**Reconnaissance quadcopter, folding, hand-carried**

**Who and why**
- Army patrols need to see over the next ridge by day and night. The defence procurement office buys by tender, 1,000 aircraft a year.
- One soldier carries, unfolds and launches it. Patrols change propeller blades themselves, with one hand tool; other repairs go to a workshop.

**Flight**
- 35 minutes' hover on one battery, without accessory.
- At most 2.4 kg ready to fly, without accessory.
- Battery under 160 Wh, the limit for passenger aircraft, and changed without tools.
- Holds its position when satellite reception is jammed.

**Size**
- In flight: within 900 mm across and 750 mm lengthwise.
- Folded by hand, with propellers on: within a 700 x 300 x 200 mm rucksack.

**Picture**
- Wide, close-up and thermal views; thermal at 640 x 512.
- Looks from the horizon to straight down, and stays level while the aircraft tilts by 30 degrees.

**Accessories and interfaces**
- Carries up to 380 g on its back, on the four M3 points of the buyer's accessories, 58 x 36.5 mm apart.
- The first accessory is a relay antenna with its transceiver: 44 mm across, 28 mm long, 38 g, fed by USB at 5 V, 2 W. It needs a weather cover.
- Control and video at 2.4 GHz. USB-C for service.

**Environment**
- Rain and dust, -10 to +40 °C. No IP class is asked.

**Cost**
- A middle-priced product: aircraft will be lost, but a cheap one that fails is no use.

**Maker**
- A small aircraft firm with machining, composites, electronics and final assembly in house, and regular suppliers of castings, sheet metal, mouldings, printed parts, springs, textiles, foam, wiring and surface treatment.

# The design

## What the brief asks of the rotors

I plan for 2.11 kg. Each rotor then hovers at 2.11 x 9.81 / 4 = 5.2 N. With 380 g on the back it needs 6.1 N. I set full thrust at 11 N per rotor, 1.8 times the loaded weight. That 11 N at the end of an arm is the load case for arms, hinges and body.

The 160 Wh limit fixes the energy. Ten 21700 cells, five in series and two in parallel, give 18.5 V x 8.4 Ah = 155 Wh. At 266 W that lasts 35 minutes, so the propellers must be large.

## Choosing the layout

Heights are from the ground.

| Choice | Alternative | Why it loses |
|---|---|---|
| 340 mm propellers | 280 mm | Ideal hover power rises by 340/280, about a fifth: roughly 29 minutes |
| | 400 mm | The blade sweeps over its own front hinge, 193 mm from the motor, only a few mm above the lever |
| Ten cells | Eight | 124 Wh: about 31 minutes, even with 136 g less to lift |
| | Twelve | 187 Wh: over the limit |
| Rear rotors 36 mm higher | All level | Motors stand 320 mm apart lengthwise, so 340 mm discs overlap by 20 mm |
| Slanted hinges | Upright hinges | The folded front propeller lies level at about 86 mm height and, laid along its arm, runs into the rear hinge |
| Boards under a closed air duct | Vents over the boards | Rain reaches them with the air |

The battery hangs below and is the main foot. The camera sits ahead of the nose between two cheeks, whose lower edges are the front feet.

## Arms that fold and stay open

Each arm is a 16 x 14 mm carbon tube. At the socket's mouth full thrust stresses it to 11 x 173 / 166 = 11 MPa. A moulded arm of the same section would be several times softer.

The hinges lean about 35 degrees. The front arms swing 121 degrees aft, the rear ones 130 degrees forward, and folding rolls each propeller to the body's side.

A nylon knuckle sits on an aluminium cone. A cam lever draws it down through four disc springs with 300 N; full thrust lifts it with an estimated 190 N. Thrust also presses the arm onto its open stop, with about 0.9 N m. The cone should slip at about 1.4 N m, and the arm's weight asks 0.11. The knuckle's blend into its socket is the critical spot: an estimated 54 MPa, to be tested.

A bent 3 mm aluminium strip under each pair of hinges carries the bending across the body. At its inner screw hole that is 11 x 191 / 21.6, about 100 MPa, roughly half of yield. The hole's edge sees about twice that, so its fatigue under changing thrust is to be worked out.

## Rotor and gimbal drives

| Axis | Needed | Available |
|---|---|---|
| Rotor, hover | 0.10 N m, 4,150 rpm | 0.17 N m rated |
| Rotor, 11 N | 0.21 N m, 6,100 rpm | 0.35 N m peak |
| Gimbal roll | 0.005 N m, estimated | 0.02 N m rated |
| Gimbal pitch | 0.003 N m, estimated | 0.02 N m rated |
| Gimbal yaw | 0.0002 N m, estimated | 0.005 N m rated |

All are direct drives, without reducers. Rotors run in two 684 bearings on a 4 mm shaft. At 400 rpm/V a drained pack of 15 V allows 6,000 rpm unloaded, so full thrust is lost late in the flight; hover is not.

Blades swing on steel sleeves, and a steel link ties each pair of pivots so that the blades pull against each other.

In the camera head a 21 mm thermal core beside an 8.5 mm colour camera needs 29.5 mm, and the head offers 27.6 inside. The core therefore lies behind the colour cameras, and its lens reaches forward beside them. The close-up module is folded to make room.

## Keeping 25 W cool and dry

A fan drives 0.8 l/s through folded fins. The air warms by 25 / (1.2 x 1005 x 0.0008) = 26 K, and I expect 30 to 40 K on the plate beneath. Computer, motor controller and radio hang under that plate. Foam closes the duct's ends, the nose and the shells' seam.

## Materials and processes

At 1,000 to 4,000 of a shape a year, moulds pay for the complex shapes; metal stays with turning, milling and laser cutting.

| Pieces | Material | Process | What it asks |
|---|---|---|---|
| Shells, cheeks, chin, duct frame, cradle | PA6-GF30 | Moulded | Draft; slides in the lower shell's sides for latch windows, straps and pin lugs; slanted holes drilled in jigs |
| Knuckles, levers, pods, blades, caps, camera head | PA6-GF30 | Moulded | Slides for sockets and bores |
| Satellite cover, drum | ASA | Moulded | No filler, so signals pass |
| Battery tub and lid | PC-ABS V0 | Moulded, welded | Latches in one piece with the lid |
| Posts, hubs, motor bases, bells | 6061-T6 | Turned | Round forms, few milled cuts |
| Fork, bridge | 6061-T6 | Milled | Flat outlines |
| Hinge beams, bulkhead, core plate, gimbal base, end cap, hub washers | 5052-H32 | Laser-cut, some bent | One thickness each |
| Draw bolts; shafts | Stainless 303; 420 | Turned | Shafts hardened and ground |
| Fins | 3003-H14 | Folded strip | Constant pitch |
| Gaskets, splash guard | Foam | Die-cut; guard by laser | Flat rings |
| Port cover | Silicone | Pressed | Soft undercut |
| Pivot links; brow pane; light lenses | Stainless 304; acrylic; PC | Links and pane laser-cut, lenses moulded | Flat outlines; draft on the lenses |

Bought: tubes, stators and magnet rings, gimbal motors, cameras, computer, controller, radio, antennas, cells, connectors, catch pins, springs and bearings. The main board and arm lights are our own.

## Wires through moving joints

Three phase wires and a light pair run down each tube, through a window in the post and down its bore in a rubber grommet. Keyed plugs join the phases to the controller. The gimbal's flexible circuit passes through hollow motor shafts. Only the gimbal's and lower cameras' leads cross the seam, on service loops.

## Building and opening it

Arms are finished first. The upper shell lies on its back and takes the rear beam and rear arms, then the duct, then the front beam, which would otherwise cover the duct's first screws, then the front arms, and last the boards. The lower shell takes cameras, cheeks and gimbal. Six screws from inside the battery bay join the halves. Propellers, accessory, battery and its two pins follow.

For service, the battery comes out once its two pins are pulled and its two latches pinched, and those six screws open the body. Two M3 screws free a pair of blades.

## Check against the brief

| Target | Verdict |
|---|---|
| 35 minutes | Not met: 35.1 by sum, with the pack drained and no reserve, leaves 0.1 minutes to land on. Before release the aircraft must get lighter or its propellers larger; how far is to be worked out, and larger ones reach closer to the front hinges |
| 2.4 kg | Met: 2.11 kg |
| Battery under 160 Wh, no tools | Met: 155 Wh, two pins and two latches worked by hand |
| Position without satellites | To be tested: six cameras, but the drum hides a sector from the upper ones, and whether they need lamps by night is to be worked out |
| 900 x 750 mm open | Met: about 790 x 660 |
| 700 x 300 x 200 mm folded | Met: under 600 x 240 x 150, antennas laid down |
| Wide, close-up, thermal 640 x 512 | Met: 64 MP wide, 48 MP close-up, 640 x 512 thermal core |
| Horizon to straight down, level at 30 degrees | Travel met: pitch 140 degrees each way, roll at least 75; motor torque to be tested |
| 380 g on four M3 points | Hover met: 44 N of thrust for 24.4 N, and on a drained pack 6,000 rpm unloaded for the 4,500 it takes; the reserve left for gusts is to be worked out. Flight falls to about 28 minutes |
| Relay antenna under cover | Fit met: 44 mm in a drum 56.8 mm wide inside; supply met: 2.1 of 4 A at 5 V; the drum's joints have no seals, so rain is to be tested, and gaskets added if it enters |
| 2.4 GHz, USB-C | 2.4 GHz met: radio and two whips; USB-C has its port, but the socket isn't drawn yet |
| Rain, dust, -10 to +40 °C | To be tested: plate at 70 to 80 °C on a hot day, against the boards' limits, and the minutes that the cells lose at -10 °C |
| Blades with one tool | Tool met: one hex key, with the hub held by hand; the screws need fresh thread locker and time to cure, so self-locking ones must replace them |
| Middle price | Not costed: parts, moulds and labour are to be summed before the tender |

Two more weak spots stay open. The cheeks enter the view when the camera looks far to the side: they must be cut back, unless the buyer agrees to the free angle, still to be worked out. The arm clamp bears about 0.5 mm of wear before it needs another shim; after how many folds is to be tested.

The battery's hooks reach only 1.2 mm over their straps, and need a test in the cold. I don't let the pack hang on them alone, because a battery lost in flight falls on whoever is below, and the aircraft after it. Two 4 mm steel pins go by hand through lugs on the lower shell and reach 3 mm under ribs on the tub; a spring ball keeps each in its lug. If both hooks let go, the pack drops about 0.5 mm onto the pins and stays plugged in, with over 3 mm of the 5 mm blades still in their socket. The pins stand 24 mm behind the middle of the pack, which presses its plug end against the bay's roof, so they carry 7.8 x 80 / 56 = 11 N. At five times that, each lug bends at about 7 MPa. A pin can be forgotten or lost: the knobs are red, but each pin needs a lanyard, which isn't in the model yet, and two spares must go in the box.

The model still has the weight and propellers that miss the 35 minutes.

design.py (build123d, millimetres) builds the pieces and their assembly, and ends with product, the parts list, where each made piece names the folder of its shop programs. Its other words: bodies: what moves as one, the first standing still; joins: how the copies of a body hold; joints: a tree, each at 0 in the pose drawn; stops: copies that meet at the end of a range; followers: pushed along until they touch; springs: their two ends; cables: drawn only; order: each copy with the way it comes from, and how far; show: about six seconds of the product at work; limbs: a latch, tab or flap that bends as part of its piece; yearly: how many are made in a year; spec: the ratings, loads, sizes and flows of such a product; drives: what moves each axis; tools: tool points with their payload; balances: it walks, flies, swims or balances. Part 1 of 4:

FILE: design.py
"""Folding reconnaissance quadcopter: the nose points to -y, right and left are as seen from the front."""

import math
from collections import namedtuple
from functools import cache

from build123d import *


SUB = Mode.SUBTRACT
UP, DOWN, FORE, AFT, RIGHT, LEFT = (0, 0, 1), (0, 0, -1), (0, -1, 0), (0, 1, 0), (1, 0, 0), (-1, 0, 0)
ON_FLOOR = (Align.CENTER, Align.CENTER, Align.MIN)
DRAFT, NOSE_DRAFT = 1, 0.6
PILOT, CLEAR = 1.85, 2.5  # for ST2.2 thread-forming screws
SEAT_PLAY, DRAIN_D = 0.2, 2  # on the diameter of a moulded seat for a bonded part
PITCH = {1.6: 0.35, 2: 0.4, 2.5: 0.45, 3: 0.5}
Drilled = namedtuple("Drilled", "at along d depth tap thread sink ream", defaults=(0, 0, 0, False))


def tan(degrees):
    return math.tan(math.radians(degrees))


def polar(radius, degrees):
    return radius * math.cos(math.radians(degrees)), radius * math.sin(math.radians(degrees))


def pairs(*points):
    """Each point and its twin across the centre plane."""
    return [(side * p[0], *p[1:]) for p in points for side in (1, -1)]


def symmetric(half):
    return [*half, *[(-x, y) for x, y in reversed(half)]]


def tapped(at, along, size, thread, spare=2):
    return Drilled(at, along, round(size - PITCH[size], 2), thread + spare * PITCH[size], size, thread)


# Fuselage
WALL, INSIDE_R = 1.6, 0.5
CORNER_R, ROOT_FILLET = WALL / 2, WALL / 4  # inside the shells: between walls, and at the roots of ribs and towers
HALF_WIDTH, NOSE_Y, TAIL_Y = 38.5, -100, 118
DECK_Z, HUMP_Z, SKIRT_Z, CHIN_Z = 81, 93, 36, 17
SEAM_LOW, SEAM_HIGH, SEAM_GAP, SEAM_STRIP = 45, 74, 1, 1.5  # the gap holds a foam strip
SEAM = [(-160, SEAM_LOW), (-60, SEAM_LOW), (-34, SEAM_HIGH), (180, SEAM_HIGH)]
SHOULDER, SHOULDER_Z = [(0, NOSE_Y), (51, NOSE_Y), (55.5, -94), (55.5, -81), (49, -70), (36, -62), (0, -62)], 34
NICHE = [(32.5, NOSE_Y), (32.5, -78.5), (39, -69)]
HUMP = [(0, 33), (36.5, 33), (52.5, 60.5), (52.5, 71), (35, 96), (20, 114), (0, 114)]
BILGE = [(35.5, 36), (23.5, 0)]  # the slant that chin and cheeks share
BROW = [(-99.3, 67), (-95, DECK_Z)]
WINDOW_W, WINDOW_H, WINDOW_Z, WINDOW_SLANT, PANE_T = 24, 7, 73.5, 65, 1
NOSE_OPENING, SILL_NOTCH = [(24.5, 23), (28.9, 36), (29.5, SEAM_LOW), (28.8, 56), (25, 62)], 3  # its sides lean over 3 degrees, where the moulds shut off
GRILLE_Y, GRILLE_PITCH, GRILLE_SLOT = -70, (3.8, 12), (1.7, 9)
SPINE, SPINE_W, GROOVE_DEPTH = [(24.5, -92), (29, -78), (29, -14)], 1, 0.6  # the groove along each chine
LAND, LAND_W, LAND_Z = [*SPINE[:2], (SPINE[1][0], -75)], 3, 78.2  # on the steep temple the groove's outer lip is levelled
FENDER, FENDER_Y, FENDER_BEVEL, GILLS = [(36, 68.5), (50.5, 59.5)], -95.4, (62, 68), pairs((34.4, -97.8), (37.3, -97.8))  # ahead of each front hinge
BAY_HALF, BAY_Y, BAY_Z, BAY_LEAD_IN = 35.2, (-66.5, 88.5), 53.5, 1.3
FLOOR_Z = BAY_Z + WALL
TOWERS = pairs((30, -60, 66), (30, 35, 66), (32, 74.5, 72))
PLUG_Y, PLUG_W, PLUG_L = 83, 20, 5
PORT_Y, PORT_Z, PORT_W, PORT_H = -12, 61.7, 13, 7  # takes a USB-C plug's overmould
TETHER, ANCHOR_D = 16, 2.5  # from the port to its cover's anchor
BUTTON_AT, BUTTON_D, JACK_AT, STUD_HOLE = (-17, 87), 7, (17, 87), 6.5  # power button and accessory socket
EYE_D, EYE_W, SHOULDER_EYES, TAIL_EYE = 8, 10, pairs((43.2, -90.3)), (0, 95.7)
TURRET_AT, TURRET_W, TURRET_TURN, TURRET_FILLET = (31.5, 85.5), 13.8, 35, 0.3  # seats of the rear upper cameras
VENT_HALF, VENT_Y, VENT_Z, VENT_SLOT = 18, 103, 62.7, (3.2, 4.3)  # the exhaust's niche under the tail; width and pitch of its slots
WHIPS, WHIP_LEAN, WHIP_LENGTH, WHIP_PIVOT = pairs((23.5, 76)), (11, 35), 72, 11
CHEEK_T = 3
CHEEK = [(-148, 54), (-148, 33), (-88, 0), (-68, 0), (-68, 32), (NOSE_Y - 0.3, 32), (NOSE_Y - 0.3, 50), (-116, 59), (-122, 59)]
CHIN_PLAN, CHIN_FOOT, CHIN_SCREWS = [(0, -97), (23, -97), (26.5, -93), (26.5, -68.6), (0, -68.6)], 2, pairs((15, -77))

# Satellite cover and antenna drum
COVER_Y, COVER_H, COVER_SCREWS, COVER_EYE_Y = -31, 15, pairs((17, 0)), 7.5
COVER_PLAN = [(0, -18), (17.5, -18), (23, -12), (23, 12), (17.5, 18), (0, 18)]
RECEIVER_Y, RECEIVER_W, DECK_SLOT = -37, 18, (-13, -22)
DRUM_Y, DRUM_Z, DRUM_FLATS, DRUM_SIDES, DRUM_DEPTH = -5, 113, 60, 10, 20
FACE_D, FACE_H, FACE_SCREWS = 51, 5, pairs((8.5, 3), (7, -8))
BACK_SCREWS, BACK_H, FEED_AT = pairs((14, 0)), 7, (16, 7)
CRADLE_Y, CRADLE_L, CRADLE_FOOT, CRADLE_SCREWS = 11, 26, 2, [(0, 2), (0, 9.5)]
MOUNTS, INSERT_D, INSERT_L = pairs((29, -8.5), (29, 28)), 4, 4  # four M3 points for accessories

# Arms and their hinges
TUBE_D, TUBE_BORE, SOCKET_D, BOND = 16, 14, 19, 0.1
KEY_W, KEY_L, CENTRING_RIBS = 2, 3, (45, 135, 225, 315)  # clock and centre the tube in its sockets
FRONT_HINGE, FRONT_MOTOR, FRONT_STOWED = (48.5, -81, 62), (225, -160, 60), (0.04, 1, -0.02)
REAR_HINGE, REAR_MOTOR, REAR_STOWED = (46, 58, 91.5), (225, 160, 96), (0.01, -1, 0.045)
RAKE = 18  # between the tube and the plane square to its hinge
FRONT_CANT, REAR_CANT = 2.5, 5.5  # of each motor about its tube, for yaw authority
COLLAR_R, COLLAR_H = 11.5, 10
CONE_R, CONE_H, CONE_ANGLE = 9.3, 8, 20
POST_BORE, POST_ROOF, POST_SCREWS = 11, 5.6, [polar(8, a) for a in (60, 180, 300)]
WIRE_WINDOW_X, WIRE_WINDOW_H, GROMMET_LIP, WIRE_HOLE = -0.5, 5, 0.4, 5.4
TOOTH_ARC, TOOTH_R, REBATE_R, REBATE_DEPTH, REBATE_RUNOUT = 80, 9.35, 9.1, 5, 3.2
KNUCKLE_H, KNUCKLE_SOCKET, KNUCKLE_FILLET, EAR_T = 9.5, (16, 33), 4, 1.9
BOLT_D, BOLT_HEAD, PIN_D, WASHER_T, SHIM_T = 5, (8, 1.5), 2.5, 1, 0.3
SPRINGS, SPRING_D, SPRING_BORE, SPRING_T, SPRING_H, SPRING_FREE = 4, 12, 5.2, 0.5, 0.62, 0.9
CAM_R, CAM_THROW, CAM_REACH, LEVER_W, LEVER_PLAY, LEVER_FREE, LEVER_OPEN = 3.3, 1.3, 4.3, 12, 0.15, 90, 120
WASHER_Z = KNUCKLE_H + SHIM_T + SPRINGS * SPRING_H
PIVOT_Z = WASHER_Z + WASHER_T + CAM_REACH
BEAM_T, BEAM_W, BEAM_EYE, BEAM_HOLE, BEAM_BEND_R = 3, 16, 22, 10, 4
FRONT_BEAM_FLAT, REAR_BEAM_FLAT = 21.5, 26.5

# Motors and propellers; z is measured from the tube's axis
POD_R, POD_WALL, POD_Z, POD_SOCKET, POD_FLOOR, POD_WIRE_Z = 21.5, 1.7, (-11.5, 9), (24, 41), (-8.3, -6.5), -3.8
MOTOR_SCREWS = [polar(12.5, a) for a in (45, 135, 225, 315)]  # M3 on the 25 mm motor circle
BEARING_Z, BEARING_D, BEARING_W, SHAFT_D = (POD_FLOOR[1], 4), 9, 4, 4  # 684 bearings; the lower lies flush, so that the clip slides on under the base
STATOR_D, STATOR_BORE, STATOR_Z, TEETH, POLES = 33, 12, (-1, 7), 12, 14
STATOR_TOOTH, COIL_L, COIL_W, MAGNET_T, MAGNET_GAP, AIR_GAP = 3, 6, (4.2, 6.2), 1, 2.8, 0.3
BASE_R, BASE_TOP = 15, -3
BELL_R, BELL_Z, BELL_RIM_Z, RING_BORE, SPIGOT_D, SPIGOT_Z = 19.2, (8.9, 12.5), 10.5, 36.6, 6.5, 15.5
HUB_D, HUB_Z, HUB_SCREWS, HUB_SEAT_Z, TOMMY_D, TOMMY_Z = 16.5, (14, 24), [(0, 5.5), (0, -5.5)], 19.2, 2.5, 18.3
BLADE_PIVOT, SLEEVE_D, LINK_T, ROOT_R, ROOT_T, CAP_Z = 5.5, 5, 1, 4.8, 3.4, (27.7, 30, 33.5)
BLADE_STOPS, STOP_T, STOP_L = [(0, 4.6), (0, -4.6)], 1.1, 4.2  # under the cap
BLADE_Z = (HUB_Z[1] + CAP_Z[0]) / 2
# Along the blade: station, leading edge, trailing edge, thickness, edge land, pitch angle
BLADE = [(8, 4.7, -4.7, 3.3, 2.6, 0), (14, 5.5, -6, 3.2, 1.6, 9), (22, 8, -13, 2.9, 0.9, 20), (32, 10.5, -20, 2.7, 0.8, 23),
         (45, 11.5, -22, 2.5, 0.8, 20), (65, 11.5, -20.5, 2.2, 0.8, 15.5), (90, 10.5, -17, 1.9, 0.8, 12), (115, 9, -13.5, 1.6, 0.8, 9.5),
         (138, 7, -10.5, 1.4, 0.8, 8), (153, 5, -8.5, 1.2, 0.8, 7), (161, 2.5, -7, 1.1, 0.8, 7), (164.5, -1, -5, 1, 0.8, 7)]
ROTOR_ANGLES = (61, 133, -33, 31)  # of each propeller from +x

# Gimbal; sizes from the point where roll and pitch axes meet
GIMBAL_AT, YAW_X = (0, -132, 47), 5
FORK_H, FORK_BACK, FORK_LEFT, FORK_RIGHT, FORK_FILLET = 26, (26.3, 29.8), (-29, -17.5), (27, 30), 5.5
BRIDGE_W, BRIDGE_LEFT, BRIDGE_RIGHT, BRIDGE_TOP, BRIDGE_FILLET = 19, (-16.5, -14), (24, 26.5), (21.5, 23.5), 3.2
FORK_NOSE, RECESS_X, RECESS_W, RECESS_L, RECESS_DEPTH = -13, -24, 3, 9, 0.6  # in the front of the fork's left arm
END_CAP_T, END_CAP_SCREWS = 1.5, pairs((10.3, 10.3), (10.3, -10.3))
Servo = namedtuple("Servo", "d rotor length screw spread pilot")
BIG_SERVO, YAW_SERVO, SERVO_BORE, PILOT_D = Servo(22, 21, 12.5, 2, 6.5, 1.5), Servo(14, 14, 7.5, 1.6, 4.5, 0), 3.5, 6
LINER_L, YAW_LINER_L = 16.5, 10  # sleeves in the hollow shafts
HEAD_PLAN, HEAD_Z, HEAD_WALL = [(0, -13), (12.5, -13), (15, -10.5), (15, 10.5), (12.5, 13), (0, 13)], (-12.5, 12.6, 14), 1.2
HEAD_FACE, HEAD_SCREWS, HEAD_DRAIN_Y, WINDOW_T, BARREL_L, CARRIER_T = -13.6, [(11.8, 9.6), (-11.8, -9.6)], 8, 0.6, 5, 3
HEAD_BEVEL, BEZEL_AT, WINDOW_SEAT_Y = 2, (0.3, 0.8), HEAD_FACE + 0.4 + WINDOW_T
Camera = namedtuple("Camera", "x z barrel body length")
THERMAL, WIDE, TELE = CAMERAS = [Camera(-2.8, 1.3, 13, 21, 21), Camera(8.2, 7, 6.5, 8.5, 11), Camera(8.2, -2, 6.5, 8.5, 11)]
THERMAL_CORE_L, THERMAL_GAP, WINDOW_LEDGE = 11, 0.3, 0.6  # Boson-class 640 x 512 core, 21 x 21 x 11, behind the colour cameras; its lens reaches forward beside them
THERMAL_BACK = WINDOW_SEAT_Y + WIDE.length + THERMAL_GAP + THERMAL_CORE_L
THERMAL_RIBS, THERMAL_RIB = [(THERMAL.x + x, THERMAL_BACK - THERMAL_CORE_L / 2) for x in (6, -6)], (0.9, 9)  # the core stands on them
TELE_H, TELE_DROP = 12.5, 9  # the tele is folded: its body hangs down to the sensor, so far under its axis
CARRIER_X, CARRIER_TOP, CARRIER_LEAD_IN = (-9.3, 12.8), 11.6, 0.3
BASE_T, BASE_Y = 2, GIMBAL_AT[1] + FORK_BACK[1] + BIG_SERVO.length
DAMPERS, DAMPER_HOLE, DAMPER_L, DAMPER_TRAVEL = pairs((18.5, 56), (18.5, 27)), 4, 6, 2  # x, z
BULKHEAD_T, BULKHEAD_Y, BULKHEAD_LAP, BULKHEAD_FOOT = 1.5, BASE_Y - DAMPER_L, 3, (23, -73)  # its rear face
NOSE_GASKET_T, GUARD_D, GUARD_L = 1.5, 32, 7

# Electronics and cooling
BOARD_Z, BOARD_T, BOARD_HALF, BOARD_Y = 58.5, 1.6, 35, (-54, 27)
BOARD_TOP, BOARD_PLAN = BOARD_Z + BOARD_T, symmetric([(BOARD_HALF, y) for y in BOARD_Y])
MODULE_Y, MODULE_W, MODULE_L, MODULE_H, PAD_T = -12, 40, 55, 5.8, 0.6
MODULE_SCREWS = pairs((16.5, 24), (16.5, -24))
PLATE_Z, PLATE_T, PLATE_EARS = BOARD_TOP + MODULE_H + PAD_T, 2.5, pairs((26, -82), (30, -46), (30, 14), (28, 100))  # screws from below end 0.5 under the fins
DUCT_Z, DUCT_HALF, DUCT_Y, DUCT_WALL, DUCT_H = PLATE_Z + PLATE_T, 23, (-89.2, 114.5), 1.2, 7
DUCT_TOP = DUCT_Z + DUCT_H + DUCT_WALL
FINS, FIN_T, FIN_PITCH, FIN_H, FIN_Y = 24, 0.3, 1.8, DUCT_H - 0.1, (-40, 80)
GASKET_W, GASKET_T, GASKET_R, INLET_END, OUTLET = 3, 3, 1, -50, (0, 108, 34, 7)  # the outlet's middle, width and length
INLET = (0, (DUCT_Y[0] + GASKET_W + INLET_END) / 2, 2 * (DUCT_HALF - GASKET_W), INLET_END - DUCT_Y[0] - GASKET_W)
FAN_Y, FAN_W, FAN_H, FAN_EYE, FAN_EAR, FAN_SCREWS = -66, 40, DUCT_H, 30, 4, [(17, -17), (-17, 17)]
UNIT_H, UNIT_PAD = 4, 1  # motor controller and radio hang so far under the plate, on pads so thick
RADIO_Y, RADIO_W, RADIO_L, RADIO_SCREWS = 89, 34, 24, [(14, -9), (-14, 9)]
ESC_Y, ESC_W, ESC_SCREWS = 56, 40, pairs((15.25, 15.25), (15.25, -15.25))  # the 30.5 mm stack pattern
PHASE_Y, PHASE_W, PHASE_H, PHASE_L = 6.5, 11, 5, 7  # the motors' plugs, ahead of and behind the controller's middle
PLUG_SCREWS = pairs((20, 0))
LIGHT_D, LIGHT_T, LIGHT_PADS = 15, 0.8, [(5.4, 1.3), (5.4, -1.3)]
# Mouths of the main board's sockets; those on the front edge face forward, the others aft
SOCKETS = {**{use: (x, BOARD_Y[0]) for use, x in (("front left light", -21.6), ("gimbal", -8), ("fan", 6), ("range", 14.6), ("front right light", 21.6))},
           **{use: (x, BOARD_Y[1]) for use, x in (("rear left light", -21.6), ("radio", -14.6), ("throttle", -4.7), ("battery", 6.4), ("accessory", 16), ("rear right light", 23.5))},
           "receiver": (-28.5, -32)}
SOCKET_Z = BOARD_TOP + 1.5

# Battery
CELL_D, CELL_PITCH, CELL_L, CELL_Y, CELL_Z = 21.7, 21.9, 70.2, (-63.3, 8), 21.6  # 21700 cells at their largest
CELLS = [*pairs((CELL_PITCH / 2, CELL_Z)), *[(k * CELL_PITCH, CELL_Z + polar(CELL_PITCH, 60)[1]) for k in (1, 0, -1)]]
CELLS_END = CELL_Y[1] + CELL_L + 0.3
PACK_WALL, PACK_HALF, PACK_Y, PACK_RIM, PACK_FLOOR = 1.4, 34.7, (-66, 88), 51.8, 9
PACK_TOP, SADDLES, SADDLE_FILLET = PACK_RIM + PACK_WALL, (-54, -28, -3, 17, 36, 66), 0.25
KEEL = [(0, -63), (15, -63), (15, 34), (8, 46), (0, 46)]
LATCH_Y, LATCH_W, LATCH_X, LATCH_END, LATCH_OPEN = 8, 20, (36.3, 37.5), 26, 7
HOOK, HOOK_Z, STRAP_X = 1.2, 39.5, (37.6, 40)
CUSHIONS, CUSHION_W, CUSHION_L, CUSHION_T, CUSHION_SEAT = [(0, -52), (0, 68)], 20, 10, 0.7, 0.2
CATCH_D, CATCH_L, CATCH_X, CATCH_Y, CATCH_Z, CATCH_OUT = 4, 10, 41, 32, 27.5, 15  # two pins carry the battery if both hooks let go
CATCH_RIB = [(30, 30), (34, 30), (34.1, 38), (33.5, 38)]  # x, z; it ends 0.5 above its pin


# ---------------------------------------------------------------- features that several pieces use

def outline(points, plane=Plane.XY):
    """A closed polygon on a plane."""
    return plane * Face(Wire.make_polygon([(x, y, 0) for x, y in points]))


def prism(points, plane, start, end):
    return Solid.extrude(outline(points, plane.offset(start)), plane.z_dir * (end - start))


def turned(profile):
    """A body of revolution about Z from (radius, z) corners."""
    return Solid.revolve(outline(profile, Plane.XZ), 360, Axis.Z)


def peg(at, start, end, d, draft=0, plane=Plane.XY):
    """A round boss or core pin: d across at its start, and narrowing by the draft toward its end."""
    seat = Plane(plane.from_local_coords((at[0], at[1], start)), x_dir=plane.x_dir, z_dir=plane.z_dir * (end - start))
    length = abs(end - start)
    return Solid.make_cone(d / 2, d / 2 - length * tan(draft), length, seat) if draft else Solid.make_cylinder(d / 2, length, seat)


def pad(at, start, end, width, length, draft=0, plane=Plane.XY):
    """A rectangular rib or pocket, drafted like a peg."""
    ends = [(start, 0), (end, abs(end - start) * tan(draft))]
    rims = [[(at[0] + i * (width / 2 - less), at[1] + j * (length / 2 - less)) for i, j in ((-1, -1), (1, -1), (1, 1), (-1, 1))] for _, less in ends]
    return Solid.make_loft([outline(rim, plane.offset(z)).outer_wire() for rim, (z, _) in zip(rims, ends)], ruled=True)


def blended(body, radius, rim):
    """Rounds every edge of a cup's body but those of its rim, which is its lowest (0) or highest (-1) face."""
    solid = body.solid()
    return solid.fillet(radius, solid.edges() - solid.faces().sort_by(Axis.Z)[rim].edges())


def creases(solid, side, least=20):
    """The convex (1) or concave (-1) edges at which the faces turn by more than the least angle."""
    normals, corners = {}, ShapeList()
    for face in solid.faces():
        for edge in face.edges():
            normal = face.normal_at(edge @ 0.5)
            if edge in normals and normal.get_angle(normals[edge]) > least and side * normal.cross(normals[edge]).dot(edge % 0.5) > 0:
                corners.append(edge)
            normals[edge] = normal
    return corners


def filleted(room, radius=CORNER_R):
    """Rounds a room's convex edges: they are the inside corners of the piece that it is cut from."""
    solid = room.solid()
    return solid.fillet(radius, creases(solid, 1))


def drill(holes):
    """Takes drilled, tapped and countersunk holes out of the part being built."""
    for h in holes:
        r = h.d / 2
        mouth = [(h.sink / 2, 0), (r, h.sink / 2 - r)] if h.sink else [(h.tap / 2, 0), (h.tap / 2, h.thread), (r, h.thread)] if h.tap else [(r, 0)]
        add(Plane(h.at, z_dir=h.along) * turned([(0, 0), *mouth, (r, h.depth), (0, h.depth + 0.6 * r)]), mode=SUB)


def flanks(plan, z, leans, side):
    """Facets through the edges of a half plan at height z, each leaning in by its angle, upward (side 1) or downward (-1)."""
    edges = [(Vector(*a, z), Vector(b[1] - a[1], a[0] - b[0]).normalized()) for a, b in zip(plan, plan[1:])]
    return [Plane(corner, z_dir=out + Vector(0, 0, side * tan(lean))) for (corner, out), lean in zip(edges, leans)]


def facet(a, b, c):
    """The facet through three corners, counter-clockwise from outside."""
    return Plane(a, z_dir=(Vector(b) - Vector(a)).cross(Vector(c) - Vector(a)))


def level(z, side):
    return Plane((0, 0, z), z_dir=(0, 0, side))


def faceted(facets, inset=0, stock=None):
    """What a set of facets and their twins leave of the stock, each moved in by the inset."""
    with BuildPart() as block:
        add(stock or pad((0, 0), -60, 130, 200, 400))
        for plane in facets:
            plane = plane.offset(-inset)
            for origin, normal in list(zip(pairs(tuple(plane.origin)), pairs(tuple(plane.z_dir))))[:2 if abs(plane.z_dir.X) > 1e-6 else 1]:
                add(pad((0, 0), 0, 500, 1000, 1000, plane=Plane(origin, z_dir=normal)), mode=SUB)
    return block.part


# ---------------------------------------------------------------- where the arms lie

class Arm:
    """Frames of one arm. Its hinge makes the same angle with the open and with the stowed tube."""

    def __init__(self, name, side, hinge, motor, stowed, rotor_angle):
        root, tip, stowed = (Vector(side * p[0], p[1], p[2]) for p in (hinge, motor, stowed))
        out, stowed = (tip - root).normalized(), stowed.normalized()
        middle, normal = (out + stowed).normalized(), out.cross(stowed).normalized()
        self.name, self.side, self.length, self.front = name, side, (tip - root).length, tip.Y < 0
        self.sense = 1 if normal.Z > 0 else -1
        self.clockwise = self.sense > 0
        lean = math.sin(math.radians(RAKE)) / middle.dot(out)
        axis = middle * lean + normal * self.sense * math.sqrt(1 - lean ** 2)
        self.hinge = Plane(root, x_dir=out - axis * axis.dot(out), z_dir=axis)
        self.post = Plane(root, x_dir=middle - axis * axis.dot(middle), z_dir=axis)
        self.sweep = 2 * self.hinge.x_dir.get_angle(self.post.x_dir)
        self.seat = self.post.offset(-COLLAR_H)
        self.tube = Plane(root, x_dir=out, z_dir=axis - out * axis.dot(out))
        self.lever = Plane(root + axis * PIVOT_Z, x_dir=out, z_dir=self.tube.z_dir)
        shaft = (Vector(UP) - out * out.Z).normalized().rotate(Axis((0, 0, 0), out), -self.sense * (FRONT_CANT if self.front else REAR_CANT))
        blade = Vector(*polar(1, rotor_angle))
        self.pod = Plane(tip, x_dir=-out, z_dir=shaft)
        self.twist = self.tube.z_dir.get_angle(shaft)
        self.rotor = Plane(tip, x_dir=blade - shaft * shaft.dot(blade), z_dir=shaft)
        self.blades = [self.rotor.location * Rot(0, 0, turn) * Pos(BLADE_PIVOT, 0, BLADE_Z) for turn in (0, 180)]


ARMS = [Arm("front right", 1, FRONT_HINGE, FRONT_MOTOR, FRONT_STOWED, ROTOR_ANGLES[0]),
        Arm("front left", -1, FRONT_HINGE, FRONT_MOTOR, FRONT_STOWED, ROTOR_ANGLES[1]),
        Arm("rear right", 1, REAR_HINGE, REAR_MOTOR, REAR_STOWED, ROTOR_ANGLES[2]),
        Arm("rear left", -1, REAR_HINGE, REAR_MOTOR, REAR_STOWED, ROTOR_ANGLES[3])]
FRONT, REAR = ARMS[0], ARMS[2]


# ---------------------------------------------------------------- fuselage

BILGE_FACET = facet((BILGE[0][0], 0, BILGE[0][1]), (BILGE[1][0], 0, BILGE[1][1]), (BILGE[1][0], 1, BILGE[1][1]))
BROW_FACET = facet((0, *BROW[0]), (1, *BROW[0]), (0, *BROW[1]))
WINDOW_Y = BROW[0][0] + (BROW[1][0] - BROW[0][0]) * (WINDOW_Z - BROW[0][1]) / (BROW[1][1] - BROW[0][1])
PANE_SEAT = Plane((0, WINDOW_Y, WINDOW_Z), x_dir=(1, 0, 0), z_dir=-BROW_FACET.z_dir).offset(WALL)
CHEEK_BOLT_AT = Vector(BILGE[0]) * 0.7 + Vector(BILGE[1]) * 0.3
CHEEK_BOLTS = [Plane(at, z_dir=out) for y in (-92, -77) for at, out in zip(pairs((CHEEK_BOLT_AT.X, y, CHEEK_BOLT_AT.Y)), pairs(tuple(BILGE_FACET.z_dir)))]
LOWER_SHELL_HOLES = [Drilled(p.offset(1).origin, -p.z_dir, 2.7, WALL + 2) for p in CHEEK_BOLTS]
UPPER_SHELL_HOLES = [Drilled(arm.seat.from_local_coords((*at, 0)), -arm.seat.z_dir, d, WALL + 0.5)
                     for arm in ARMS for at, d in [((0, 0), BEAM_HOLE), *[(p, 2.7) for p in POST_SCREWS]]]


def beyond_seam(side, drop=0):
    """All that lies above (1) or below (-1) the upper shell's rim, lowered by the drop."""
    return prism([*[(y, z - drop) for y, z in SEAM], (SEAM[-1][0], side * 200), (SEAM[0][0], side * 200)], Plane.YZ, -120, 120)


def hull_sides(side, inset):
    """The long side walls, drafted away from the seam."""
    rows = [(y, [(HALF_WIDTH - inset - side * (z - seam) * tan(DRAFT), z) for z in (0, 110)]) for y, seam in SEAM]
    return Solid.make_loft([outline(symmetric(half), Plane.XZ.offset(-y)).outer_wire() for y, half in rows], ruled=True)


def hull_ends(side, tail_leans):
    return [*flanks(SHOULDER[:2], SEAM_LOW, [NOSE_DRAFT], side), *flanks([(HALF_WIDTH, 97), (24, TAIL_Y), (0, TAIL_Y)], SEAM_HIGH, tail_leans, side)]


def hinge_niche(inset):
    """The notch in the side wall, above the front seat, in which the knuckle stands."""
    with BuildPart() as niche:
        add(pad((50, -90), SEAM_LOW, HUMP_Z, 50, 70))
        for wall in flanks(NICHE, 55, (3, 6), 1):
            split(bisect_by=wall.offset(-inset))
        split(bisect_by=FRONT.seat.offset(-inset))
    return niche.part


TURRETS = [Plane((*at, 0), x_dir=polar(1, turn), z_dir=UP) for at, turn in zip(pairs(TURRET_AT), (TURRET_TURN, -TURRET_TURN))]


def upper_forms(inset):
    """Hull, shoulders, fenders, hump and the two turrets."""
    chine = facet((HALF_WIDTH, 0, 75.5), (HALF_WIDTH, 1, 75.5), (26, 0, DECK_Z))
    temple = facet((32, -99, 66), (HALF_WIDTH, -66, 72), (24, -97, 78))
    nape = facet((0, 36, DECK_Z), (1, 36, DECK_Z), (0, 46, HUMP_Z))
    (near, high), (far, low) = FENDER
    fender = [facet((far, 0, low), (far, 1, low), (near, 0, high)), facet((0, NOSE_Y, FENDER_BEVEL[0]), (1, NOSE_Y, FENDER_BEVEL[0]), (0, FENDER_Y, FENDER_BEVEL[1])),
              *flanks([(far, FENDER_Y), (0, FENDER_Y)], SEAM_LOW, [NOSE_DRAFT], 1)]
    shoulder = [*flanks(SHOULDER, SEAM_LOW, (NOSE_DRAFT, 5, 8, 12, 25, 25), 1), level(SEAM_LOW - 5, -1)]
    with BuildPart() as hull:
        add(faceted([*hull_ends(1, (20, 3)), level(DECK_Z, 1), chine, temple, BROW_FACET], inset, hull_sides(1, inset)))
        add([hinge_niche(inset), hinge_niche(inset).mirror(Plane.YZ)], mode=SUB)
    return [hull.part, faceted([*shoulder, FRONT.seat, fender[1]], inset), faceted([*shoulder, *fender], inset),
            faceted([*flanks(HUMP, SEAM_HIGH, (5, 5, 15, 25, 35, 42), 1), REAR.seat, nape, level(HUMP_Z, 1), level(SEAM_HIGH - 5, -1)], inset),
            *[pad((0, 0), HUMP_Z - inset, SEAM_HIGH + 2, TURRET_W - 2 * inset, TURRET_W - 2 * inset, -1.5, seat) for seat in TURRETS]]


def half_shell(forms, side, drop=0):
    """The forms as one body, on one side of the seam."""
    with BuildPart() as half:
        for form in forms:
            add(form)
        add(beyond_seam(side, drop), mode=Mode.INTERSECT)
    return half.part


@cache
def upper_skin(inset):
    return half_shell(upper_forms(inset), 1)


@cache
def upper_room():
    """The narrow fenders, and the turrets that the cameras fill, take smaller radii."""
    radii = (CORNER_R, CORNER_R, INSIDE_R, CORNER_R, TURRET_FILLET, TURRET_FILLET)
    return half_shell([filleted(form, radius) for form, radius in zip(upper_forms(WALL), radii)], 1)


def battery_bay(wall, relief=0):
    half = BAY_HALF + 1.25 * wall - relief
    plan = [(0, BAY_Y[0] - wall), (half, BAY_Y[0] - wall), (half, BAY_Y[1] + wall), (0, BAY_Y[1] + wall)]
    return faceted([*flanks(plan, BAY_Z, [DRAFT] * 3, 1), level(BAY_Z + wall, 1)])


def exhaust_niche(wall):
    return faceted([*flanks([(0, VENT_Y - wall), (VENT_HALF + wall, VENT_Y - wall), (VENT_HALF + wall, 2 * TAIL_Y)], VENT_Z, [DRAFT] * 2, 1), level(VENT_Z + wall, 1)])


def lower_forms(inset):
    """Hull, shoulders, hump and chin."""
    with BuildPart() as hull:
        add(faceted([*hull_ends(-1, (3, 4)), level(SKIRT_Z, -1)], inset, hull_sides(-1, inset)))
        add(exhaust_niche(inset) if inset else filleted(exhaust_niche(0)), mode=SUB)
    return [hull.part, faceted([*flanks(SHOULDER, SEAM_LOW, (NOSE_DRAFT, 14, 28, 25, 25, 25), -1), level(SHOULDER_Z, -1), level(SEAM_LOW + 5, 1)], inset),
            faceted([*flanks(HUMP, SEAM_HIGH, (30, 28, 32, 30), -1), Plane((0, HUMP[4][1], 0), z_dir=AFT), level(45, -1), level(SEAM_HIGH + 5, 1)], inset),
            faceted([hull_ends(-1, ())[0], BILGE_FACET, level(CHIN_Z, -1), level(SEAM_LOW - 4, 1), Plane((0, -62, 0), z_dir=AFT)], inset)]


@cache
def lower_skin(inset):
    return half_shell(lower_forms(inset), -1, SEAM_GAP)


@cache
def lower_room():
    """Round the battery's bay. The tail camera has a flat seat between the fillets of its well."""
    hull, shoulders, hump, chin = lower_forms(WALL)
    bay = battery_bay(WALL)
    seat = pad(TAIL_EYE, SKIRT_Z + WALL, SKIRT_Z + 2 * WALL, EYE_W + SEAT_PLAY, EYE_W + SEAT_PLAY, -DRAFT)
    return half_shell([*[filleted(form - bay) for form in (hull, shoulders, chin)], filleted(hump) - bay, seat], -1, SEAM_GAP)


def nose_opening():
    """With the notch that drains its sill."""
    sill = NOSE_OPENING[0][1]
    return prism(symmetric(NOSE_OPENING), Plane.XZ, -NOSE_Y - 3, -NOSE_Y + 2) + peg((0, NOSE_Y), sill, sill - 1.5, SILL_NOTCH, 25)


def window_opening(reach):
    with BuildPart() as opening:
        with BuildSketch(Plane.XZ.offset(-WINDOW_Y - 8)) as window:
            with Locations((0, WINDOW_Z)):
                Trapezoid(WINDOW_W + 2, WINDOW_H, WINDOW_SLANT, rotation=180)
            fillet(window.vertices(), 1.8)
        extrude(amount=reach)
        split(bisect_by=PANE_SEAT, keep=Keep.BOTTOM)
    return opening.part


def insert_holes():
    return [peg(at, DECK_Z, DECK_Z - INSERT_L - 1, INSERT_D) for at in MOUNTS]


def make_upper_shell(holes=UPPER_SHELL_HOLES):
    bosses = [*TOWERS, *[(*at, DUCT_Z) for at in PLATE_EARS]]
    with BuildPart() as inside:
        add([peg(at, at[2], HUMP_Z, 4.4, -0.6) for at in bosses])
        add([pad(at, HUMP_Z, SEAM_HIGH + 1, 10, 1.3, 0.6) for y in (-60, -28, -8.5, 14, 35) for at in pairs((33.5, y))])
        add([pad(at, HUMP_Z, SEAM_HIGH + 0.5, 1.4, 36, 0.6) for at in pairs((30, 29))])  # ties the hump to the deck
        add(upper_skin(WALL / 2), mode=Mode.INTERSECT)
    with BuildPart() as grooves:
        add([pad(at, FENDER[0][1], FENDER_BEVEL[0], 1.4, 2.4, 0.6) for at in GILLS])
        add([prism([(side * (x + way * SPINE_W / 2), y) for way in (1, -1) for x, y in SPINE[::way]], Plane.XY, SEAM_HIGH, DECK_Z) for side in (1, -1)])
        add([prism([(side * (x + out), y) for out, way in ((0, 1), (LAND_W, -1)) for x, y in LAND[::way]], Plane.XY, LAND_Z, DECK_Z) for side in (1, -1)])
        add(upper_skin(GROOVE_DEPTH), mode=SUB)
    with BuildPart() as shell:
        add(upper_skin(0))
        fillet(creases(shell.solid(), -1).filter_by(Plane.XY).filter_by_position(Axis.Z, DECK_Z - 0.1, DECK_Z + 0.1), CORNER_R)  # the hump's foot
        add([upper_room(), grooves.part], mode=SUB)
        add(inside.part)
        add([peg(at, at[2], SEAM_HIGH + 1, 4.4, -0.6) for at in bosses])
        add([peg(at, at[2], at[2] + 8, PILOT, 0.5) for at in bosses], mode=SUB)
        add([peg(at, DECK_Z - 3, end, 2 * INSERT_D, DRAFT) for at in MOUNTS for end in (DECK_Z, DECK_Z - INSERT_L - 2)])
        add(insert_holes(), mode=SUB)
        with BuildSketch(Plane.XY.offset(SEAM_HIGH + 2)):
            with Locations((0, GRILLE_Y)):
                with GridLocations(*GRILLE_PITCH, 11, 3):
                    Rectangle(*GRILLE_SLOT)
            with Locations(*pairs(TURRET_AT)):
                Circle((EYE_D + SEAT_PLAY) / 2)
            with Locations(BUTTON_AT):
                Circle((BUTTON_D + SEAT_PLAY) / 2)
            with Locations(*WHIPS, JACK_AT):
                Circle(STUD_HOLE / 2)
            with Locations(DECK_SLOT):  # cable way, potted
                SlotOverall(12, 3.5)
            with Locations(*[(x, y + COVER_Y) for x, y in COVER_SCREWS]):
                Circle(CLEAR / 2)
        extrude(amount=30, mode=SUB)
        add(window_opening(20), mode=SUB)
        add(nose_opening(), mode=SUB)
        drill(holes)
    return shell.part


def tower_wells():
    return [peg(at, at[2] - WALL, BAY_Z - 1, 4.8, -DRAFT) for at in TOWERS]


def port_opening(reach):
    """The port, and the hole for its cover's anchor."""
    with BuildPart() as opening:
        with BuildSketch(Plane.YZ.offset(-30)):
            with Locations((PORT_Y, PORT_Z)):
                RectangleRounded(PORT_W, PORT_H, 2)
            with Locations((PORT_Y - TETHER, PORT_Z)):
                Circle(ANCHOR_D / 2)
        extrude(amount=-reach)
        add(lower_skin(WALL), mode=SUB)
    return opening.part


def latch_windows(reach):
    """Where the battery's latches lie in the bay's walls, above the straps that their hooks rest on."""
    return [pad(at, HOOK_Z, BAY_Z, reach, LATCH_W + 1) for at in pairs((BAY_HALF - 1 + reach / 2, LATCH_Y))]


def bay_mouth():
    """The lead-in round the bay, and the ways for the latches behind their straps."""
    splay = (BAY_Z - SKIRT_Z) * tan(DRAFT) + BAY_LEAD_IN
    half, stern, bow = BAY_HALF + splay, BAY_Y[1] + splay, BAY_Y[0] - (BAY_Z - CHIN_Z) * tan(DRAFT) - BAY_LEAD_IN
    with BuildPart() as mouth:
        add(faceted([*flanks([(0, -61), (half, -61), (half, stern), (0, stern)], SKIRT_Z, (DRAFT, 30, 30), 1), level(SKIRT_Z, -1), level(SKIRT_Z + 3, 1)]))
        add(prism([(bow, CHIN_Z), (bow + 2, CHIN_Z), (bow + 2, CHIN_Z + 2 / tan(30))], Plane.YZ, -BAY_HALF, BAY_HALF))
        add(pad((0, LATCH_Y), HOOK_Z, SKIRT_Z - 1, 2 * STRAP_X[0], LATCH_W + 1, -DRAFT))
        add(pad((0, LATCH_Y), SKIRT_Z + 1.2, SKIRT_Z, 2 * STRAP_X[0], LATCH_W + 1, -40))
    return mouth.part


CATCH_SEATS = [Plane((side * CATCH_X, CATCH_Y, CATCH_Z), z_dir=(side, 0, 0)) for side in (1, -1)]


def make_lower_shell(holes=LOWER_SHELL_HOLES):
    with BuildPart() as shell:
        add(lower_skin(0))
        add(lower_room(), mode=SUB)
        add(battery_bay(WALL, relief=0.7) & beyond_seam(1, SEAM_GAP))  # its front rises inside the upper shell
        add(pad((0, LATCH_Y), HOOK_Z, SKIRT_Z, 2 * STRAP_X[1], LATCH_W + 8, DRAFT))  # straps
        add([pad(at, 46, 23, 4.6, 9, DRAFT) for at in pairs((39.2, CATCH_Y))])  # lugs for the catch pins
        add([peg((0, 0), start, end, d, plane=seat) for seat in CATCH_SEATS for start, end, d in ((0, 2, 10), (1, -5, CATCH_D + 0.1))], mode=SUB)
        add([filleted(battery_bay(0)), bay_mouth(), *latch_windows(8)], mode=SUB)
        add([peg(at, at[2], FLOOR_Z - 0.5, 7.6, -DRAFT) for at in TOWERS])
        add([pad((0, y), FLOOR_Z - 0.5, FLOOR_Z + 1.5, 56, 1.1, DRAFT) for y in (-44, -12, 20, 56)])
        floor = shell.faces().filter_by(Plane.XY).filter_by_position(Axis.Z, FLOOR_Z - 0.1, FLOOR_Z + 0.1).sort_by(SortBy.AREA)[-1]
        fillet([edge for root in floor.inner_wires() for edge in root.edges()], ROOT_FILLET)
        add(tower_wells(), mode=SUB)
        add([peg(at, at[2], BAY_Z, CLEAR) for at in TOWERS], mode=SUB)
        add(pad((0, PLUG_Y), BAY_Z, FLOOR_Z, PLUG_W + 0.4, PLUG_L + 0.4), mode=SUB)
        with BuildSketch(Plane.XY.offset(CHIN_Z)):
            with Locations(*CHIN_SCREWS):
                Circle(CLEAR / 2)
            with Locations((0, BULKHEAD_FOOT[1] + 1.5)):
                Circle(DRAIN_D / 2)
        with BuildSketch(Plane.XY.offset(SHOULDER_Z)):
            with Locations(*SHOULDER_EYES):
                Circle((EYE_D + SEAT_PLAY) / 2)
        with BuildSketch(Plane.XY.offset(SKIRT_Z)):
            with Locations(TAIL_EYE):
                Circle((EYE_D + SEAT_PLAY) / 2)
            with Locations(*pairs((VENT_HALF + 6, TAIL_EYE[1]))):
                Circle(DRAIN_D / 2)
        with BuildSketch(Plane.XY.offset(VENT_Z)):
            with Locations(OUTLET[:2]):
                with GridLocations(VENT_SLOT[1], 0, 8, 1):
                    Rectangle(VENT_SLOT[0], OUTLET[3])
        extrude(amount=WALL, mode=SUB)
        add(port_opening(15), mode=SUB)
        add(nose_opening(), mode=SUB)
        drill(holes)
    return shell.part


def make_seam_strip():
    """At its free height under the upper shell's rim: the shell screws squeeze it by a third."""
    wall = upper_skin(0) - upper_skin(WALL) - nose_opening()
    rim = (wall & beyond_seam(-1, -0.5)).faces().filter_by(lambda face: face.normal_at().Z < -0.6 and beyond_seam(-1).is_inside(face.position_at(0.5, 0.5)))
    with BuildPart() as strip:
        extrude(rim, amount=SEAM_STRIP, dir=DOWN)
    return strip.part


def cheek_panel(inner, outer):
    """The kinked plate of the right cheek, between two distances from its inner face."""
    upright = Plane((BILGE[0][0], 0, 0), z_dir=(1, 0, 0))
    stock = pad((50, -108), -30, 90, 100, 140)
    return faceted([upright, BILGE_FACET], -outer, stock) - faceted([upright, BILGE_FACET], -inner, stock)


def cheek_holes(side):
    return [Drilled(p.offset(CHEEK_T).origin, -p.z_dir, 2.7, CHEEK_T + 1) for p in CHEEK_BOLTS if p.origin.X * side > 0]


def make_right_cheek(holes=cheek_holes(1)):
    inner, front = BILGE[0][0], CHEEK[0][0]
    with BuildPart() as cheek:
        extrude(outline(CHEEK, Plane.YZ.offset(20)), amount=20, dir=(1, 0, 0), taper=0.6)
        add(cheek_panel(0, CHEEK_T), mode=Mode.INTERSECT)
        split(bisect_by=facet((inner + 1, front, 0), (inner + CHEEK_T, front + 5, 0), (inner + CHEEK_T, front + 5, 60)), keep=Keep.BOTTOM)
        add(pad((inner + CHEEK_T, -120), SEAM_LOW, SEAM_LOW - SEAM_GAP, 0.8, 60), mode=SUB)  # the shells' seam runs on as a groove
        drill(holes)
    return cheek.part


def make_left_cheek(holes=cheek_holes(-1)):
    with BuildPart() as cheek:
        add(make_right_cheek(holes=()))
        mirror(about=Plane.YZ, mode=Mode.REPLACE)
        drill(holes)
    return cheek.part


def chin_skin(inset):
    return faceted([*flanks(CHIN_PLAN, CHIN_Z, (18, 18, 18, 2), -1), level(CHIN_FOOT, -1), level(CHIN_Z + inset, 1)], inset)


def make_chin_cover():
    with BuildPart() as cover:
        add(blended(chin_skin(0), 1.5, -1))
        add(blended(chin_skin(WALL), INSIDE_R, -1), mode=SUB)
        add([peg(at, CHIN_Z, CHIN_FOOT + 1, 4.4, -0.6) for at in CHIN_SCREWS])
        add([peg(at, CHIN_Z, CHIN_FOOT + 2, PILOT, 0.5) for at in CHIN_SCREWS], mode=SUB)
        add([peg(at, CHIN_FOOT, CHIN_FOOT + WALL, DRAIN_D) for at in pairs((7, -74))], mode=SUB)
    return cover.part


def make_brow_pane():
    with BuildPart() as pane:
        with BuildSketch():
            RectangleRounded(WINDOW_W + 4, WINDOW_H + 3.5, 2)
        extrude(amount=PANE_T)
    return pane.part


def make_port_cover():
    """X runs aft and Y down. A fin to pinch stands under the plug, and a strap ties it to its anchor."""
    with BuildPart() as cover:
        with BuildSketch():
            with Locations((0, 2.5)):
                RectangleRounded(PORT_W + 4, PORT_H + 8, 3)
            Rectangle(TETHER, 2.5, align=(Align.MAX, Align.CENTER))
            with Locations((-TETHER, 0)):
                Circle(ANCHOR_D)
        extrude(amount=1.2)
        with BuildSketch():
            RectangleRounded(PORT_W + 0.7, PORT_H + 0.7, 2.3)  # the port squeezes its height by a tenth
        extrude(amount=-WALL - 0.6)
        chamfer(cover.faces().sort_by(Axis.Z)[0].edges(), 0.5)
        add(pad((0, PORT_H + 1.5), 1.2, 6, 11, 2, DRAFT))
        add([peg((-TETHER, 0), 0, -WALL, ANCHOR_D + 0.2), peg((-TETHER, 0), -WALL, -WALL - 1.3, ANCHOR_D + 1.2, 30)])
    return cover.part


# ---------------------------------------------------------------- satellite cover and antenna drum

def cover_skin(inset):
    bevels = flanks(COVER_PLAN, COVER_H - 3, [58] * 5, 1)
    return faceted([*flanks(COVER_PLAN, 0, (7, 7, 7, 7, 3), 1), *bevels, level(COVER_H, 1), level(-inset, -1)], inset)


def make_satellite_cover():
    with BuildPart() as cover:
        add(blended(cover_skin(0), 1, 0))
        add(blended(cover_skin(WALL), INSIDE_R, 0), mode=SUB)
        add([peg(at, 0, COVER_H - 1, 4.4, -0.6) for at in COVER_SCREWS])
        add([peg(at, 0, COVER_H - 2.5, PILOT, 0.5) for at in COVER_SCREWS], mode=SUB)
        add(peg((0, COVER_EYE_Y), COVER_H, COVER_H - WALL, EYE_D + SEAT_PLAY), mode=SUB)
    return cover.part


def drum_skin(inset):
    """Ten-sided, along Z from its front rim at 0 back to its open end."""
    apothem = DRUM_FLATS / 2
    rows = [(0, FACE_D / 2 + 1.5), (-4, apothem - 0.3), (-DRUM_DEPTH, apothem)]
    with BuildPart() as skin:
        for z, across in [(-inset, rows[0][1]), *[(z - inset * 0.4 * (z > -DRUM_DEPTH), r - inset) for z, r in rows[1:]]]:
            with BuildSketch(Plane.XY.offset(z)):
                RegularPolygon(across - inset * 0.5 * (z == -inset), DRUM_SIDES, major_radius=False)
        loft(ruled=True)
    return skin.part


DRUM_HOLES = [Drilled((0, -DRUM_FLATS / 2, DRUM_Y - y), (0, 1, 0), PILOT, 6) for _, y in CRADLE_SCREWS]


def make_drum(holes=DRUM_HOLES):
    with BuildPart() as drum:
        add(drum_skin(0))
        add(drum_skin(WALL), mode=SUB)
        add(pad((0, -DRUM_FLATS / 2 + 2.8), -1, -DRUM_DEPTH + 2.2, 4.6, 3.8, 0.6) & drum_skin(0))  # takes the cradle's screws
        add(peg((0, 0), 0, -WALL, FACE_D - 3), mode=SUB)
        drill(holes)
    return drum.part


def make_drum_face():
    r = FACE_D / 2
    with BuildPart() as face:
        add(turned([(0, FACE_H), (r - 1.2, FACE_H), (r - 0.08, FACE_H - 1), (r, 0), (r - 1.6, 0), (r - 1.6, -1.4), (r - 2.6, -1.4), (r - 2.8, FACE_H - 2.4), (0, FACE_H - 2.4)]))
        with Locations(*[(*at, FACE_H) for at in FACE_SCREWS]):
            CounterBoreHole(1.1, 2.2, 1.2)
    return face.part


def drum_back_room():
    with BuildPart() as room:
        for z, across in ((-1.5, DRUM_FLATS / 2 - 2.9), (0.5, DRUM_FLATS / 2 - 3), (BACK_H - WALL, DRUM_FLATS / 2 - 6)):
            with BuildSketch(Plane.XY.offset(z)):
                RegularPolygon(across, DRUM_SIDES, major_radius=False)
        loft(ruled=True)
        fillet(room.edges() - room.faces().sort_by(Axis.Z)[0].edges(), CORNER_R)
    return room.part

def make_drum_back():
    with BuildPart() as back:
        for z, across in ((0, DRUM_FLATS / 2), (1.2, DRUM_FLATS / 2 - 0.03), (BACK_H, DRUM_FLATS / 2 - 5)):
            with BuildSketch(Plane.XY.offset(z)):
                RegularPolygon(across, DRUM_SIDES, major_radius=False)
        loft(ruled=True)
        with BuildSketch():
            RegularPolygon(DRUM_FLATS / 2 - WALL - 0.15, DRUM_SIDES, major_radius=False)
        extrude(amount=-1.5)
        add(drum_back_room(), mode=SUB)
        with Locations(*BACK_SCREWS):
            Hole(1.1)
        with Locations((-FEED_AT[0], FEED_AT[1])):
            Hole(1.5)
    return back.part


def cradle_skin(inset):
    """A saddle under the drum's three lowest sides."""
    floor, foot = DRUM_Z - DRUM_FLATS / 2 - DECK_Z - inset, DRUM_FLATS / 2 * tan(180 / DRUM_SIDES) + inset / 3
    plan = [(0, -CRADLE_L / 2), (23, -CRADLE_L / 2), (27, 3 - CRADLE_L / 2), (27, CRADLE_L / 2 - 3), (23, CRADLE_L / 2), (0, CRADLE_L / 2)]
    with BuildPart() as skin:
        add(faceted([*flanks(plan, 0, (12, 8, 2, 4, 2), 1), level(12, 1), level(-inset, -1)], inset))
        add(prism(symmetric([(foot, floor), (foot + 30, floor + 30 * tan(360 / DRUM_SIDES))]), Plane.XZ, -30, 30), mode=SUB)
    return skin.part


def make_cradle():
    """Two feet reach out past the drum to the deck's mounts, where a key gets at their screws."""
    (x, front), (_, rear) = MOUNTS[::2]
    with BuildPart() as cradle:
        add(cradle_skin(0))
        add([pad(at, 0, 10, 4, 1.8, 2) for y in (-7, 0, 7) for at in pairs((27.2, y))])
        with BuildSketch():
            with Locations(*pairs((x, (front + rear) / 2 - CRADLE_Y))):
                SlotCenterToCenter(rear - front, 7, rotation=90)
            with Locations(*[(x, y - CRADLE_Y) for x, y in MOUNTS]):
                Circle(1.65, mode=SUB)
        extrude(amount=CRADLE_FOOT)
        add(cradle_skin(WALL), mode=SUB)
        add([peg((x, y - CRADLE_Y), 0, 1, 6) for x, y in CRADLE_SCREWS])  # lands round the screws
        drill([Drilled((x, y - CRADLE_Y, 0), UP, CLEAR, 4, sink=4.5) for x, y in CRADLE_SCREWS])
    return cradle.part


# ---------------------------------------------------------------- hinges

def cone_radius(z):
    return CONE_R - z * tan(CONE_ANGLE)


POST_GROOVE = (-6.5, -5.5, COLLAR_R - 0.6)  # from, to, root radius
POST_PROFILE = [(cone_radius(CONE_H) - 0.4, CONE_H), (cone_radius(CONE_H - 0.5), CONE_H - 0.5), (CONE_R, 0), (COLLAR_R - 0.3, 0), (COLLAR_R, -0.3), (COLLAR_R, -COLLAR_H)]
POST_HOLES = [tapped((*at, -COLLAR_H), UP, 2.5, 4.2, spare=1) for at in POST_SCREWS]  # end under the stop rebate


def sector(arc):
    """A fan about -X, from the hinge's axis out past the collar."""
    return outline([(0, 0), *[polar(40, 180 + arc * k / 4) for k in range(-2, 3)]])


def stop_rebate(sweep):
    """The arc in the collar in which the knuckle's tooth runs. Its ends are the arm's two stops, and the cutter runs in deeper beside each to leave it flat."""
    arc, r = sweep + TOOTH_ARC, REBATE_RUNOUT / 2
    with BuildSketch() as rebate:
        Circle(COLLAR_R + 6)
        Circle(REBATE_R, mode=SUB)
        add(sector(arc), mode=Mode.INTERSECT)
        with Locations(*[Rot(0, 0, side * (180 - arc / 2)) * Pos(REBATE_R + 0.9, side * r) for side in (1, -1)]):
            SlotCenterToCenter(2, REBATE_RUNOUT)
    return rebate.sketch


def hinge_post(sweep):
    low, high, root = POST_GROOVE
    with BuildPart() as post:
        add(turned([(0, CONE_H), *POST_PROFILE, (0, -COLLAR_H)]))
        add(turned([(root, low), (COLLAR_R, low), (COLLAR_R, high), (root, high)]), mode=SUB)
        add(peg((0, 0), -COLLAR_H, POST_ROOF, POST_BORE), mode=SUB)
        Hole(BOLT_D / 2 + 0.1)
        with Locations((WIRE_WINDOW_X, 0, 0)):
            Box(20, 30, WIRE_WINDOW_H, align=(Align.MIN, Align.CENTER, Align.MIN), mode=SUB)
        extrude(Pos(0, 0, -REBATE_DEPTH) * stop_rebate(sweep), amount=20, dir=UP, mode=SUB)
        drill(POST_HOLES)
    return post.part


def make_front_post():
    return hinge_post(FRONT.sweep)


def make_rear_post():
    return hinge_post(REAR.sweep)


RAKED = Plane.XY.rotated((0, RAKE, 0))  # the hinge's frame, seen from the tube's
KNUCKLE_GAP = 0.3
KNUCKLE_HOLES = [Drilled(RAKED.z_dir * KNUCKLE_H, -RAKED.z_dir, BOLT_D + 0.2, 2)]


def knuckle_seat():
    return RAKED * turned([(0, KNUCKLE_GAP), (cone_radius(KNUCKLE_GAP), KNUCKLE_GAP), (cone_radius(CONE_H + 0.3), CONE_H + 0.3), (0, CONE_H + 0.3)])


def collar_room():
    return peg((0, 0), KNUCKLE_GAP, -12, 2 * COLLAR_R + 0.6, -CONE_ANGLE, RAKED)


def tube_seat(start, end):
    """A socket's room along X. Its key clocks the tube, and ribs centre it in the glue."""
    r = TUBE_D / 2
    with BuildPart() as seat:
        add(Plane.YZ * turned([(0, start), (r + BOND, start), (r + BOND + (end - start) * tan(0.55), end), (0, end)]))
        rib = prism([(start, r + 0.02), (end - 3, r + 0.02), (end - 1, r + 0.5), (start, r + 0.5)], Plane.XZ, -0.6, 0.6)
        add([Rot(turn, 0, 0) * rib for turn in CENTRING_RIBS], mode=SUB)
        add(pad((start + KEY_L / 2, 0), TUBE_BORE / 2, r + 1, KEY_L, KEY_W - 0.1), mode=SUB)
    return seat.part


def knuckle_socket():
    """The tube's seat, and the funnel that leads the wires to the post's window."""
    with BuildPart() as socket:
        for x, lift, across, high in ((5, 0.9, 3.1, 2.4), (10.6, 0.9, 3.4, 2.5), (13, 1.2, 5.8, 4.5), (KNUCKLE_SOCKET[0], 0, TUBE_BORE / 2, TUBE_BORE / 2 - 0.1)):
            with BuildSketch(Plane.YZ.offset(x)):
                with Locations((0, lift)):
                    Ellipse(across, high)
        loft(ruled=True)
        add(tube_seat(*KNUCKLE_SOCKET))
    return socket.part


def lever_room(reach):
    """Between the knuckle's ears."""
    floor = outline(symmetric([(8, -LEVER_W / 2 - LEVER_PLAY), (8, LEVER_W / 2 + LEVER_PLAY)]), RAKED.offset(KNUCKLE_H))
    return Solid.extrude(floor, (0, 0, reach))


def make_knuckle(holes=KNUCKLE_HOLES):
    """X runs along the tube. The cone is a little wider than the rake, so its core draws square to the tube."""
    start, end = KNUCKLE_SOCKET
    with BuildPart() as knuckle:
        add(Plane.YZ * Rot(0, 0, -90) * turned([(0, 3), (5.6, 3), (SOCKET_D / 2, start), (SOCKET_D / 2, end - 0.5), (SOCKET_D / 2 - 0.5, end), (0, end)]))
        add(RAKED * turned([(0, -COLLAR_H), (COLLAR_R, -COLLAR_H), (COLLAR_R, 4), (9.5, KNUCKLE_H - 0.8), (8.7, KNUCKLE_H), (0, KNUCKLE_H)]))
        fillet(creases(knuckle.solid(), -1), KNUCKLE_FILLET)  # carries the arm's bending from the socket into the ring
        add([collar_room(), lever_room(10)], mode=SUB)
        inner, top = LEVER_W / 2 + LEVER_PLAY, PIVOT_Z - PIN_D / 2 - 0.4
        ear = [(-6, 5), (6.5, 5), (6.5, 11), (4.5, top), (-2.5, top), (-6, KNUCKLE_H)]
        add([RAKED * prism(ear, Plane.XZ, side * inner, side * (inner + EAR_T)) for side in (1, -1)])  # they keep the lever along its arm
        with BuildSketch(RAKED.offset(KNUCKLE_GAP)):  # stop tooth
            Circle(COLLAR_R)
            Circle(TOOTH_R, mode=SUB)
            add(sector(TOOTH_ARC), mode=Mode.INTERSECT)
        extrude(amount=-REBATE_DEPTH)
        add(knuckle_seat(), mode=SUB)
        add(knuckle_socket(), mode=SUB)
        drill(holes)
    return knuckle.part


LEVER_HOLES = [Drilled((0, -LEVER_W / 2, 0), (0, 1, 0), PIN_D + 0.1, LEVER_W + 1)]
LEVER_ROOF, LEVER_TIP = BOLT_D / 2 / polar(1, LEVER_OPEN + RAKE)[1], (43, 47)
TUBE_BELOW = polar(PIVOT_Z, RAKE)[0]  # the tube's axis under the lever's pin


def lever_slot(reach):
    return pad((0, LEVER_ROOF - 8), 4, -reach, BOLT_D + 0.3, 16, plane=Plane.YZ)


def make_lever(holes=LEVER_HOLES):
    """About its pin. Shut, the cam stands on its flat and the tip straddles the tube; open, the slot's roof meets the bolt."""
    down, (near, far), lugs = 270 - RAKE, LEVER_TIP, TUBE_D / 2 - TUBE_BELOW - 2
    nib = tuple(Vector(0, LEVER_ROOF) + polar(0.4, 270 - LEVER_OPEN - RAKE))[:2]
    with BuildSketch() as profile:
        with Locations(polar(CAM_THROW / 2, down)):
            SlotCenterToCenter(CAM_THROW, 2 * CAM_R, rotation=down)
        with Locations(polar(CAM_REACH + 1, down)):
            Rectangle(2, 2 * CAM_R, rotation=down, mode=SUB)
        Polygon((-2.5, 2), (0, -3), (5, -3.9), (10, -6.7), (29, -6.9), (41, -8), (near, lugs), (far, lugs), (47.5, -7.5), (47.5, -6), (45, -4.9), (40, -5.3),
                (16, -3.8), (9.5, -1.6), (5, 4.8), (1.5, 5.2), nib, (0, LEVER_ROOF), align=None)
    with BuildPart() as lever:
        add(Plane.XZ * Solid.extrude_taper(profile.face(), (0, 0, LEVER_W / 2), 0.6))
        mirror(about=Plane.XZ)
        add([lever_slot(10), peg((0, -TUBE_BELOW), near - 3, far + 2, TUBE_D, plane=Plane.YZ)], mode=SUB)
        drill(holes)
    return lever.part


BOLT_FOOT = POST_ROOF - BOLT_HEAD[1]
BOLT_PROFILE = [(BOLT_D / 2 - 0.5, PIVOT_Z + 3), (BOLT_D / 2, PIVOT_Z + 2.5), (BOLT_D / 2, POST_ROOF), (BOLT_HEAD[0] / 2, POST_ROOF), (BOLT_HEAD[0] / 2, BOLT_FOOT)]
BOLT_HOLES = [Drilled((0, -BOLT_D / 2, PIVOT_Z), (0, 1, 0), PIN_D, BOLT_D + 1)]


def make_draw_bolt():
    with BuildPart() as bolt:
        add(turned([(0, BOLT_PROFILE[0][1]), *BOLT_PROFILE, (0, BOLT_PROFILE[-1][1])]))
        drill(BOLT_HOLES)
    return bolt.part
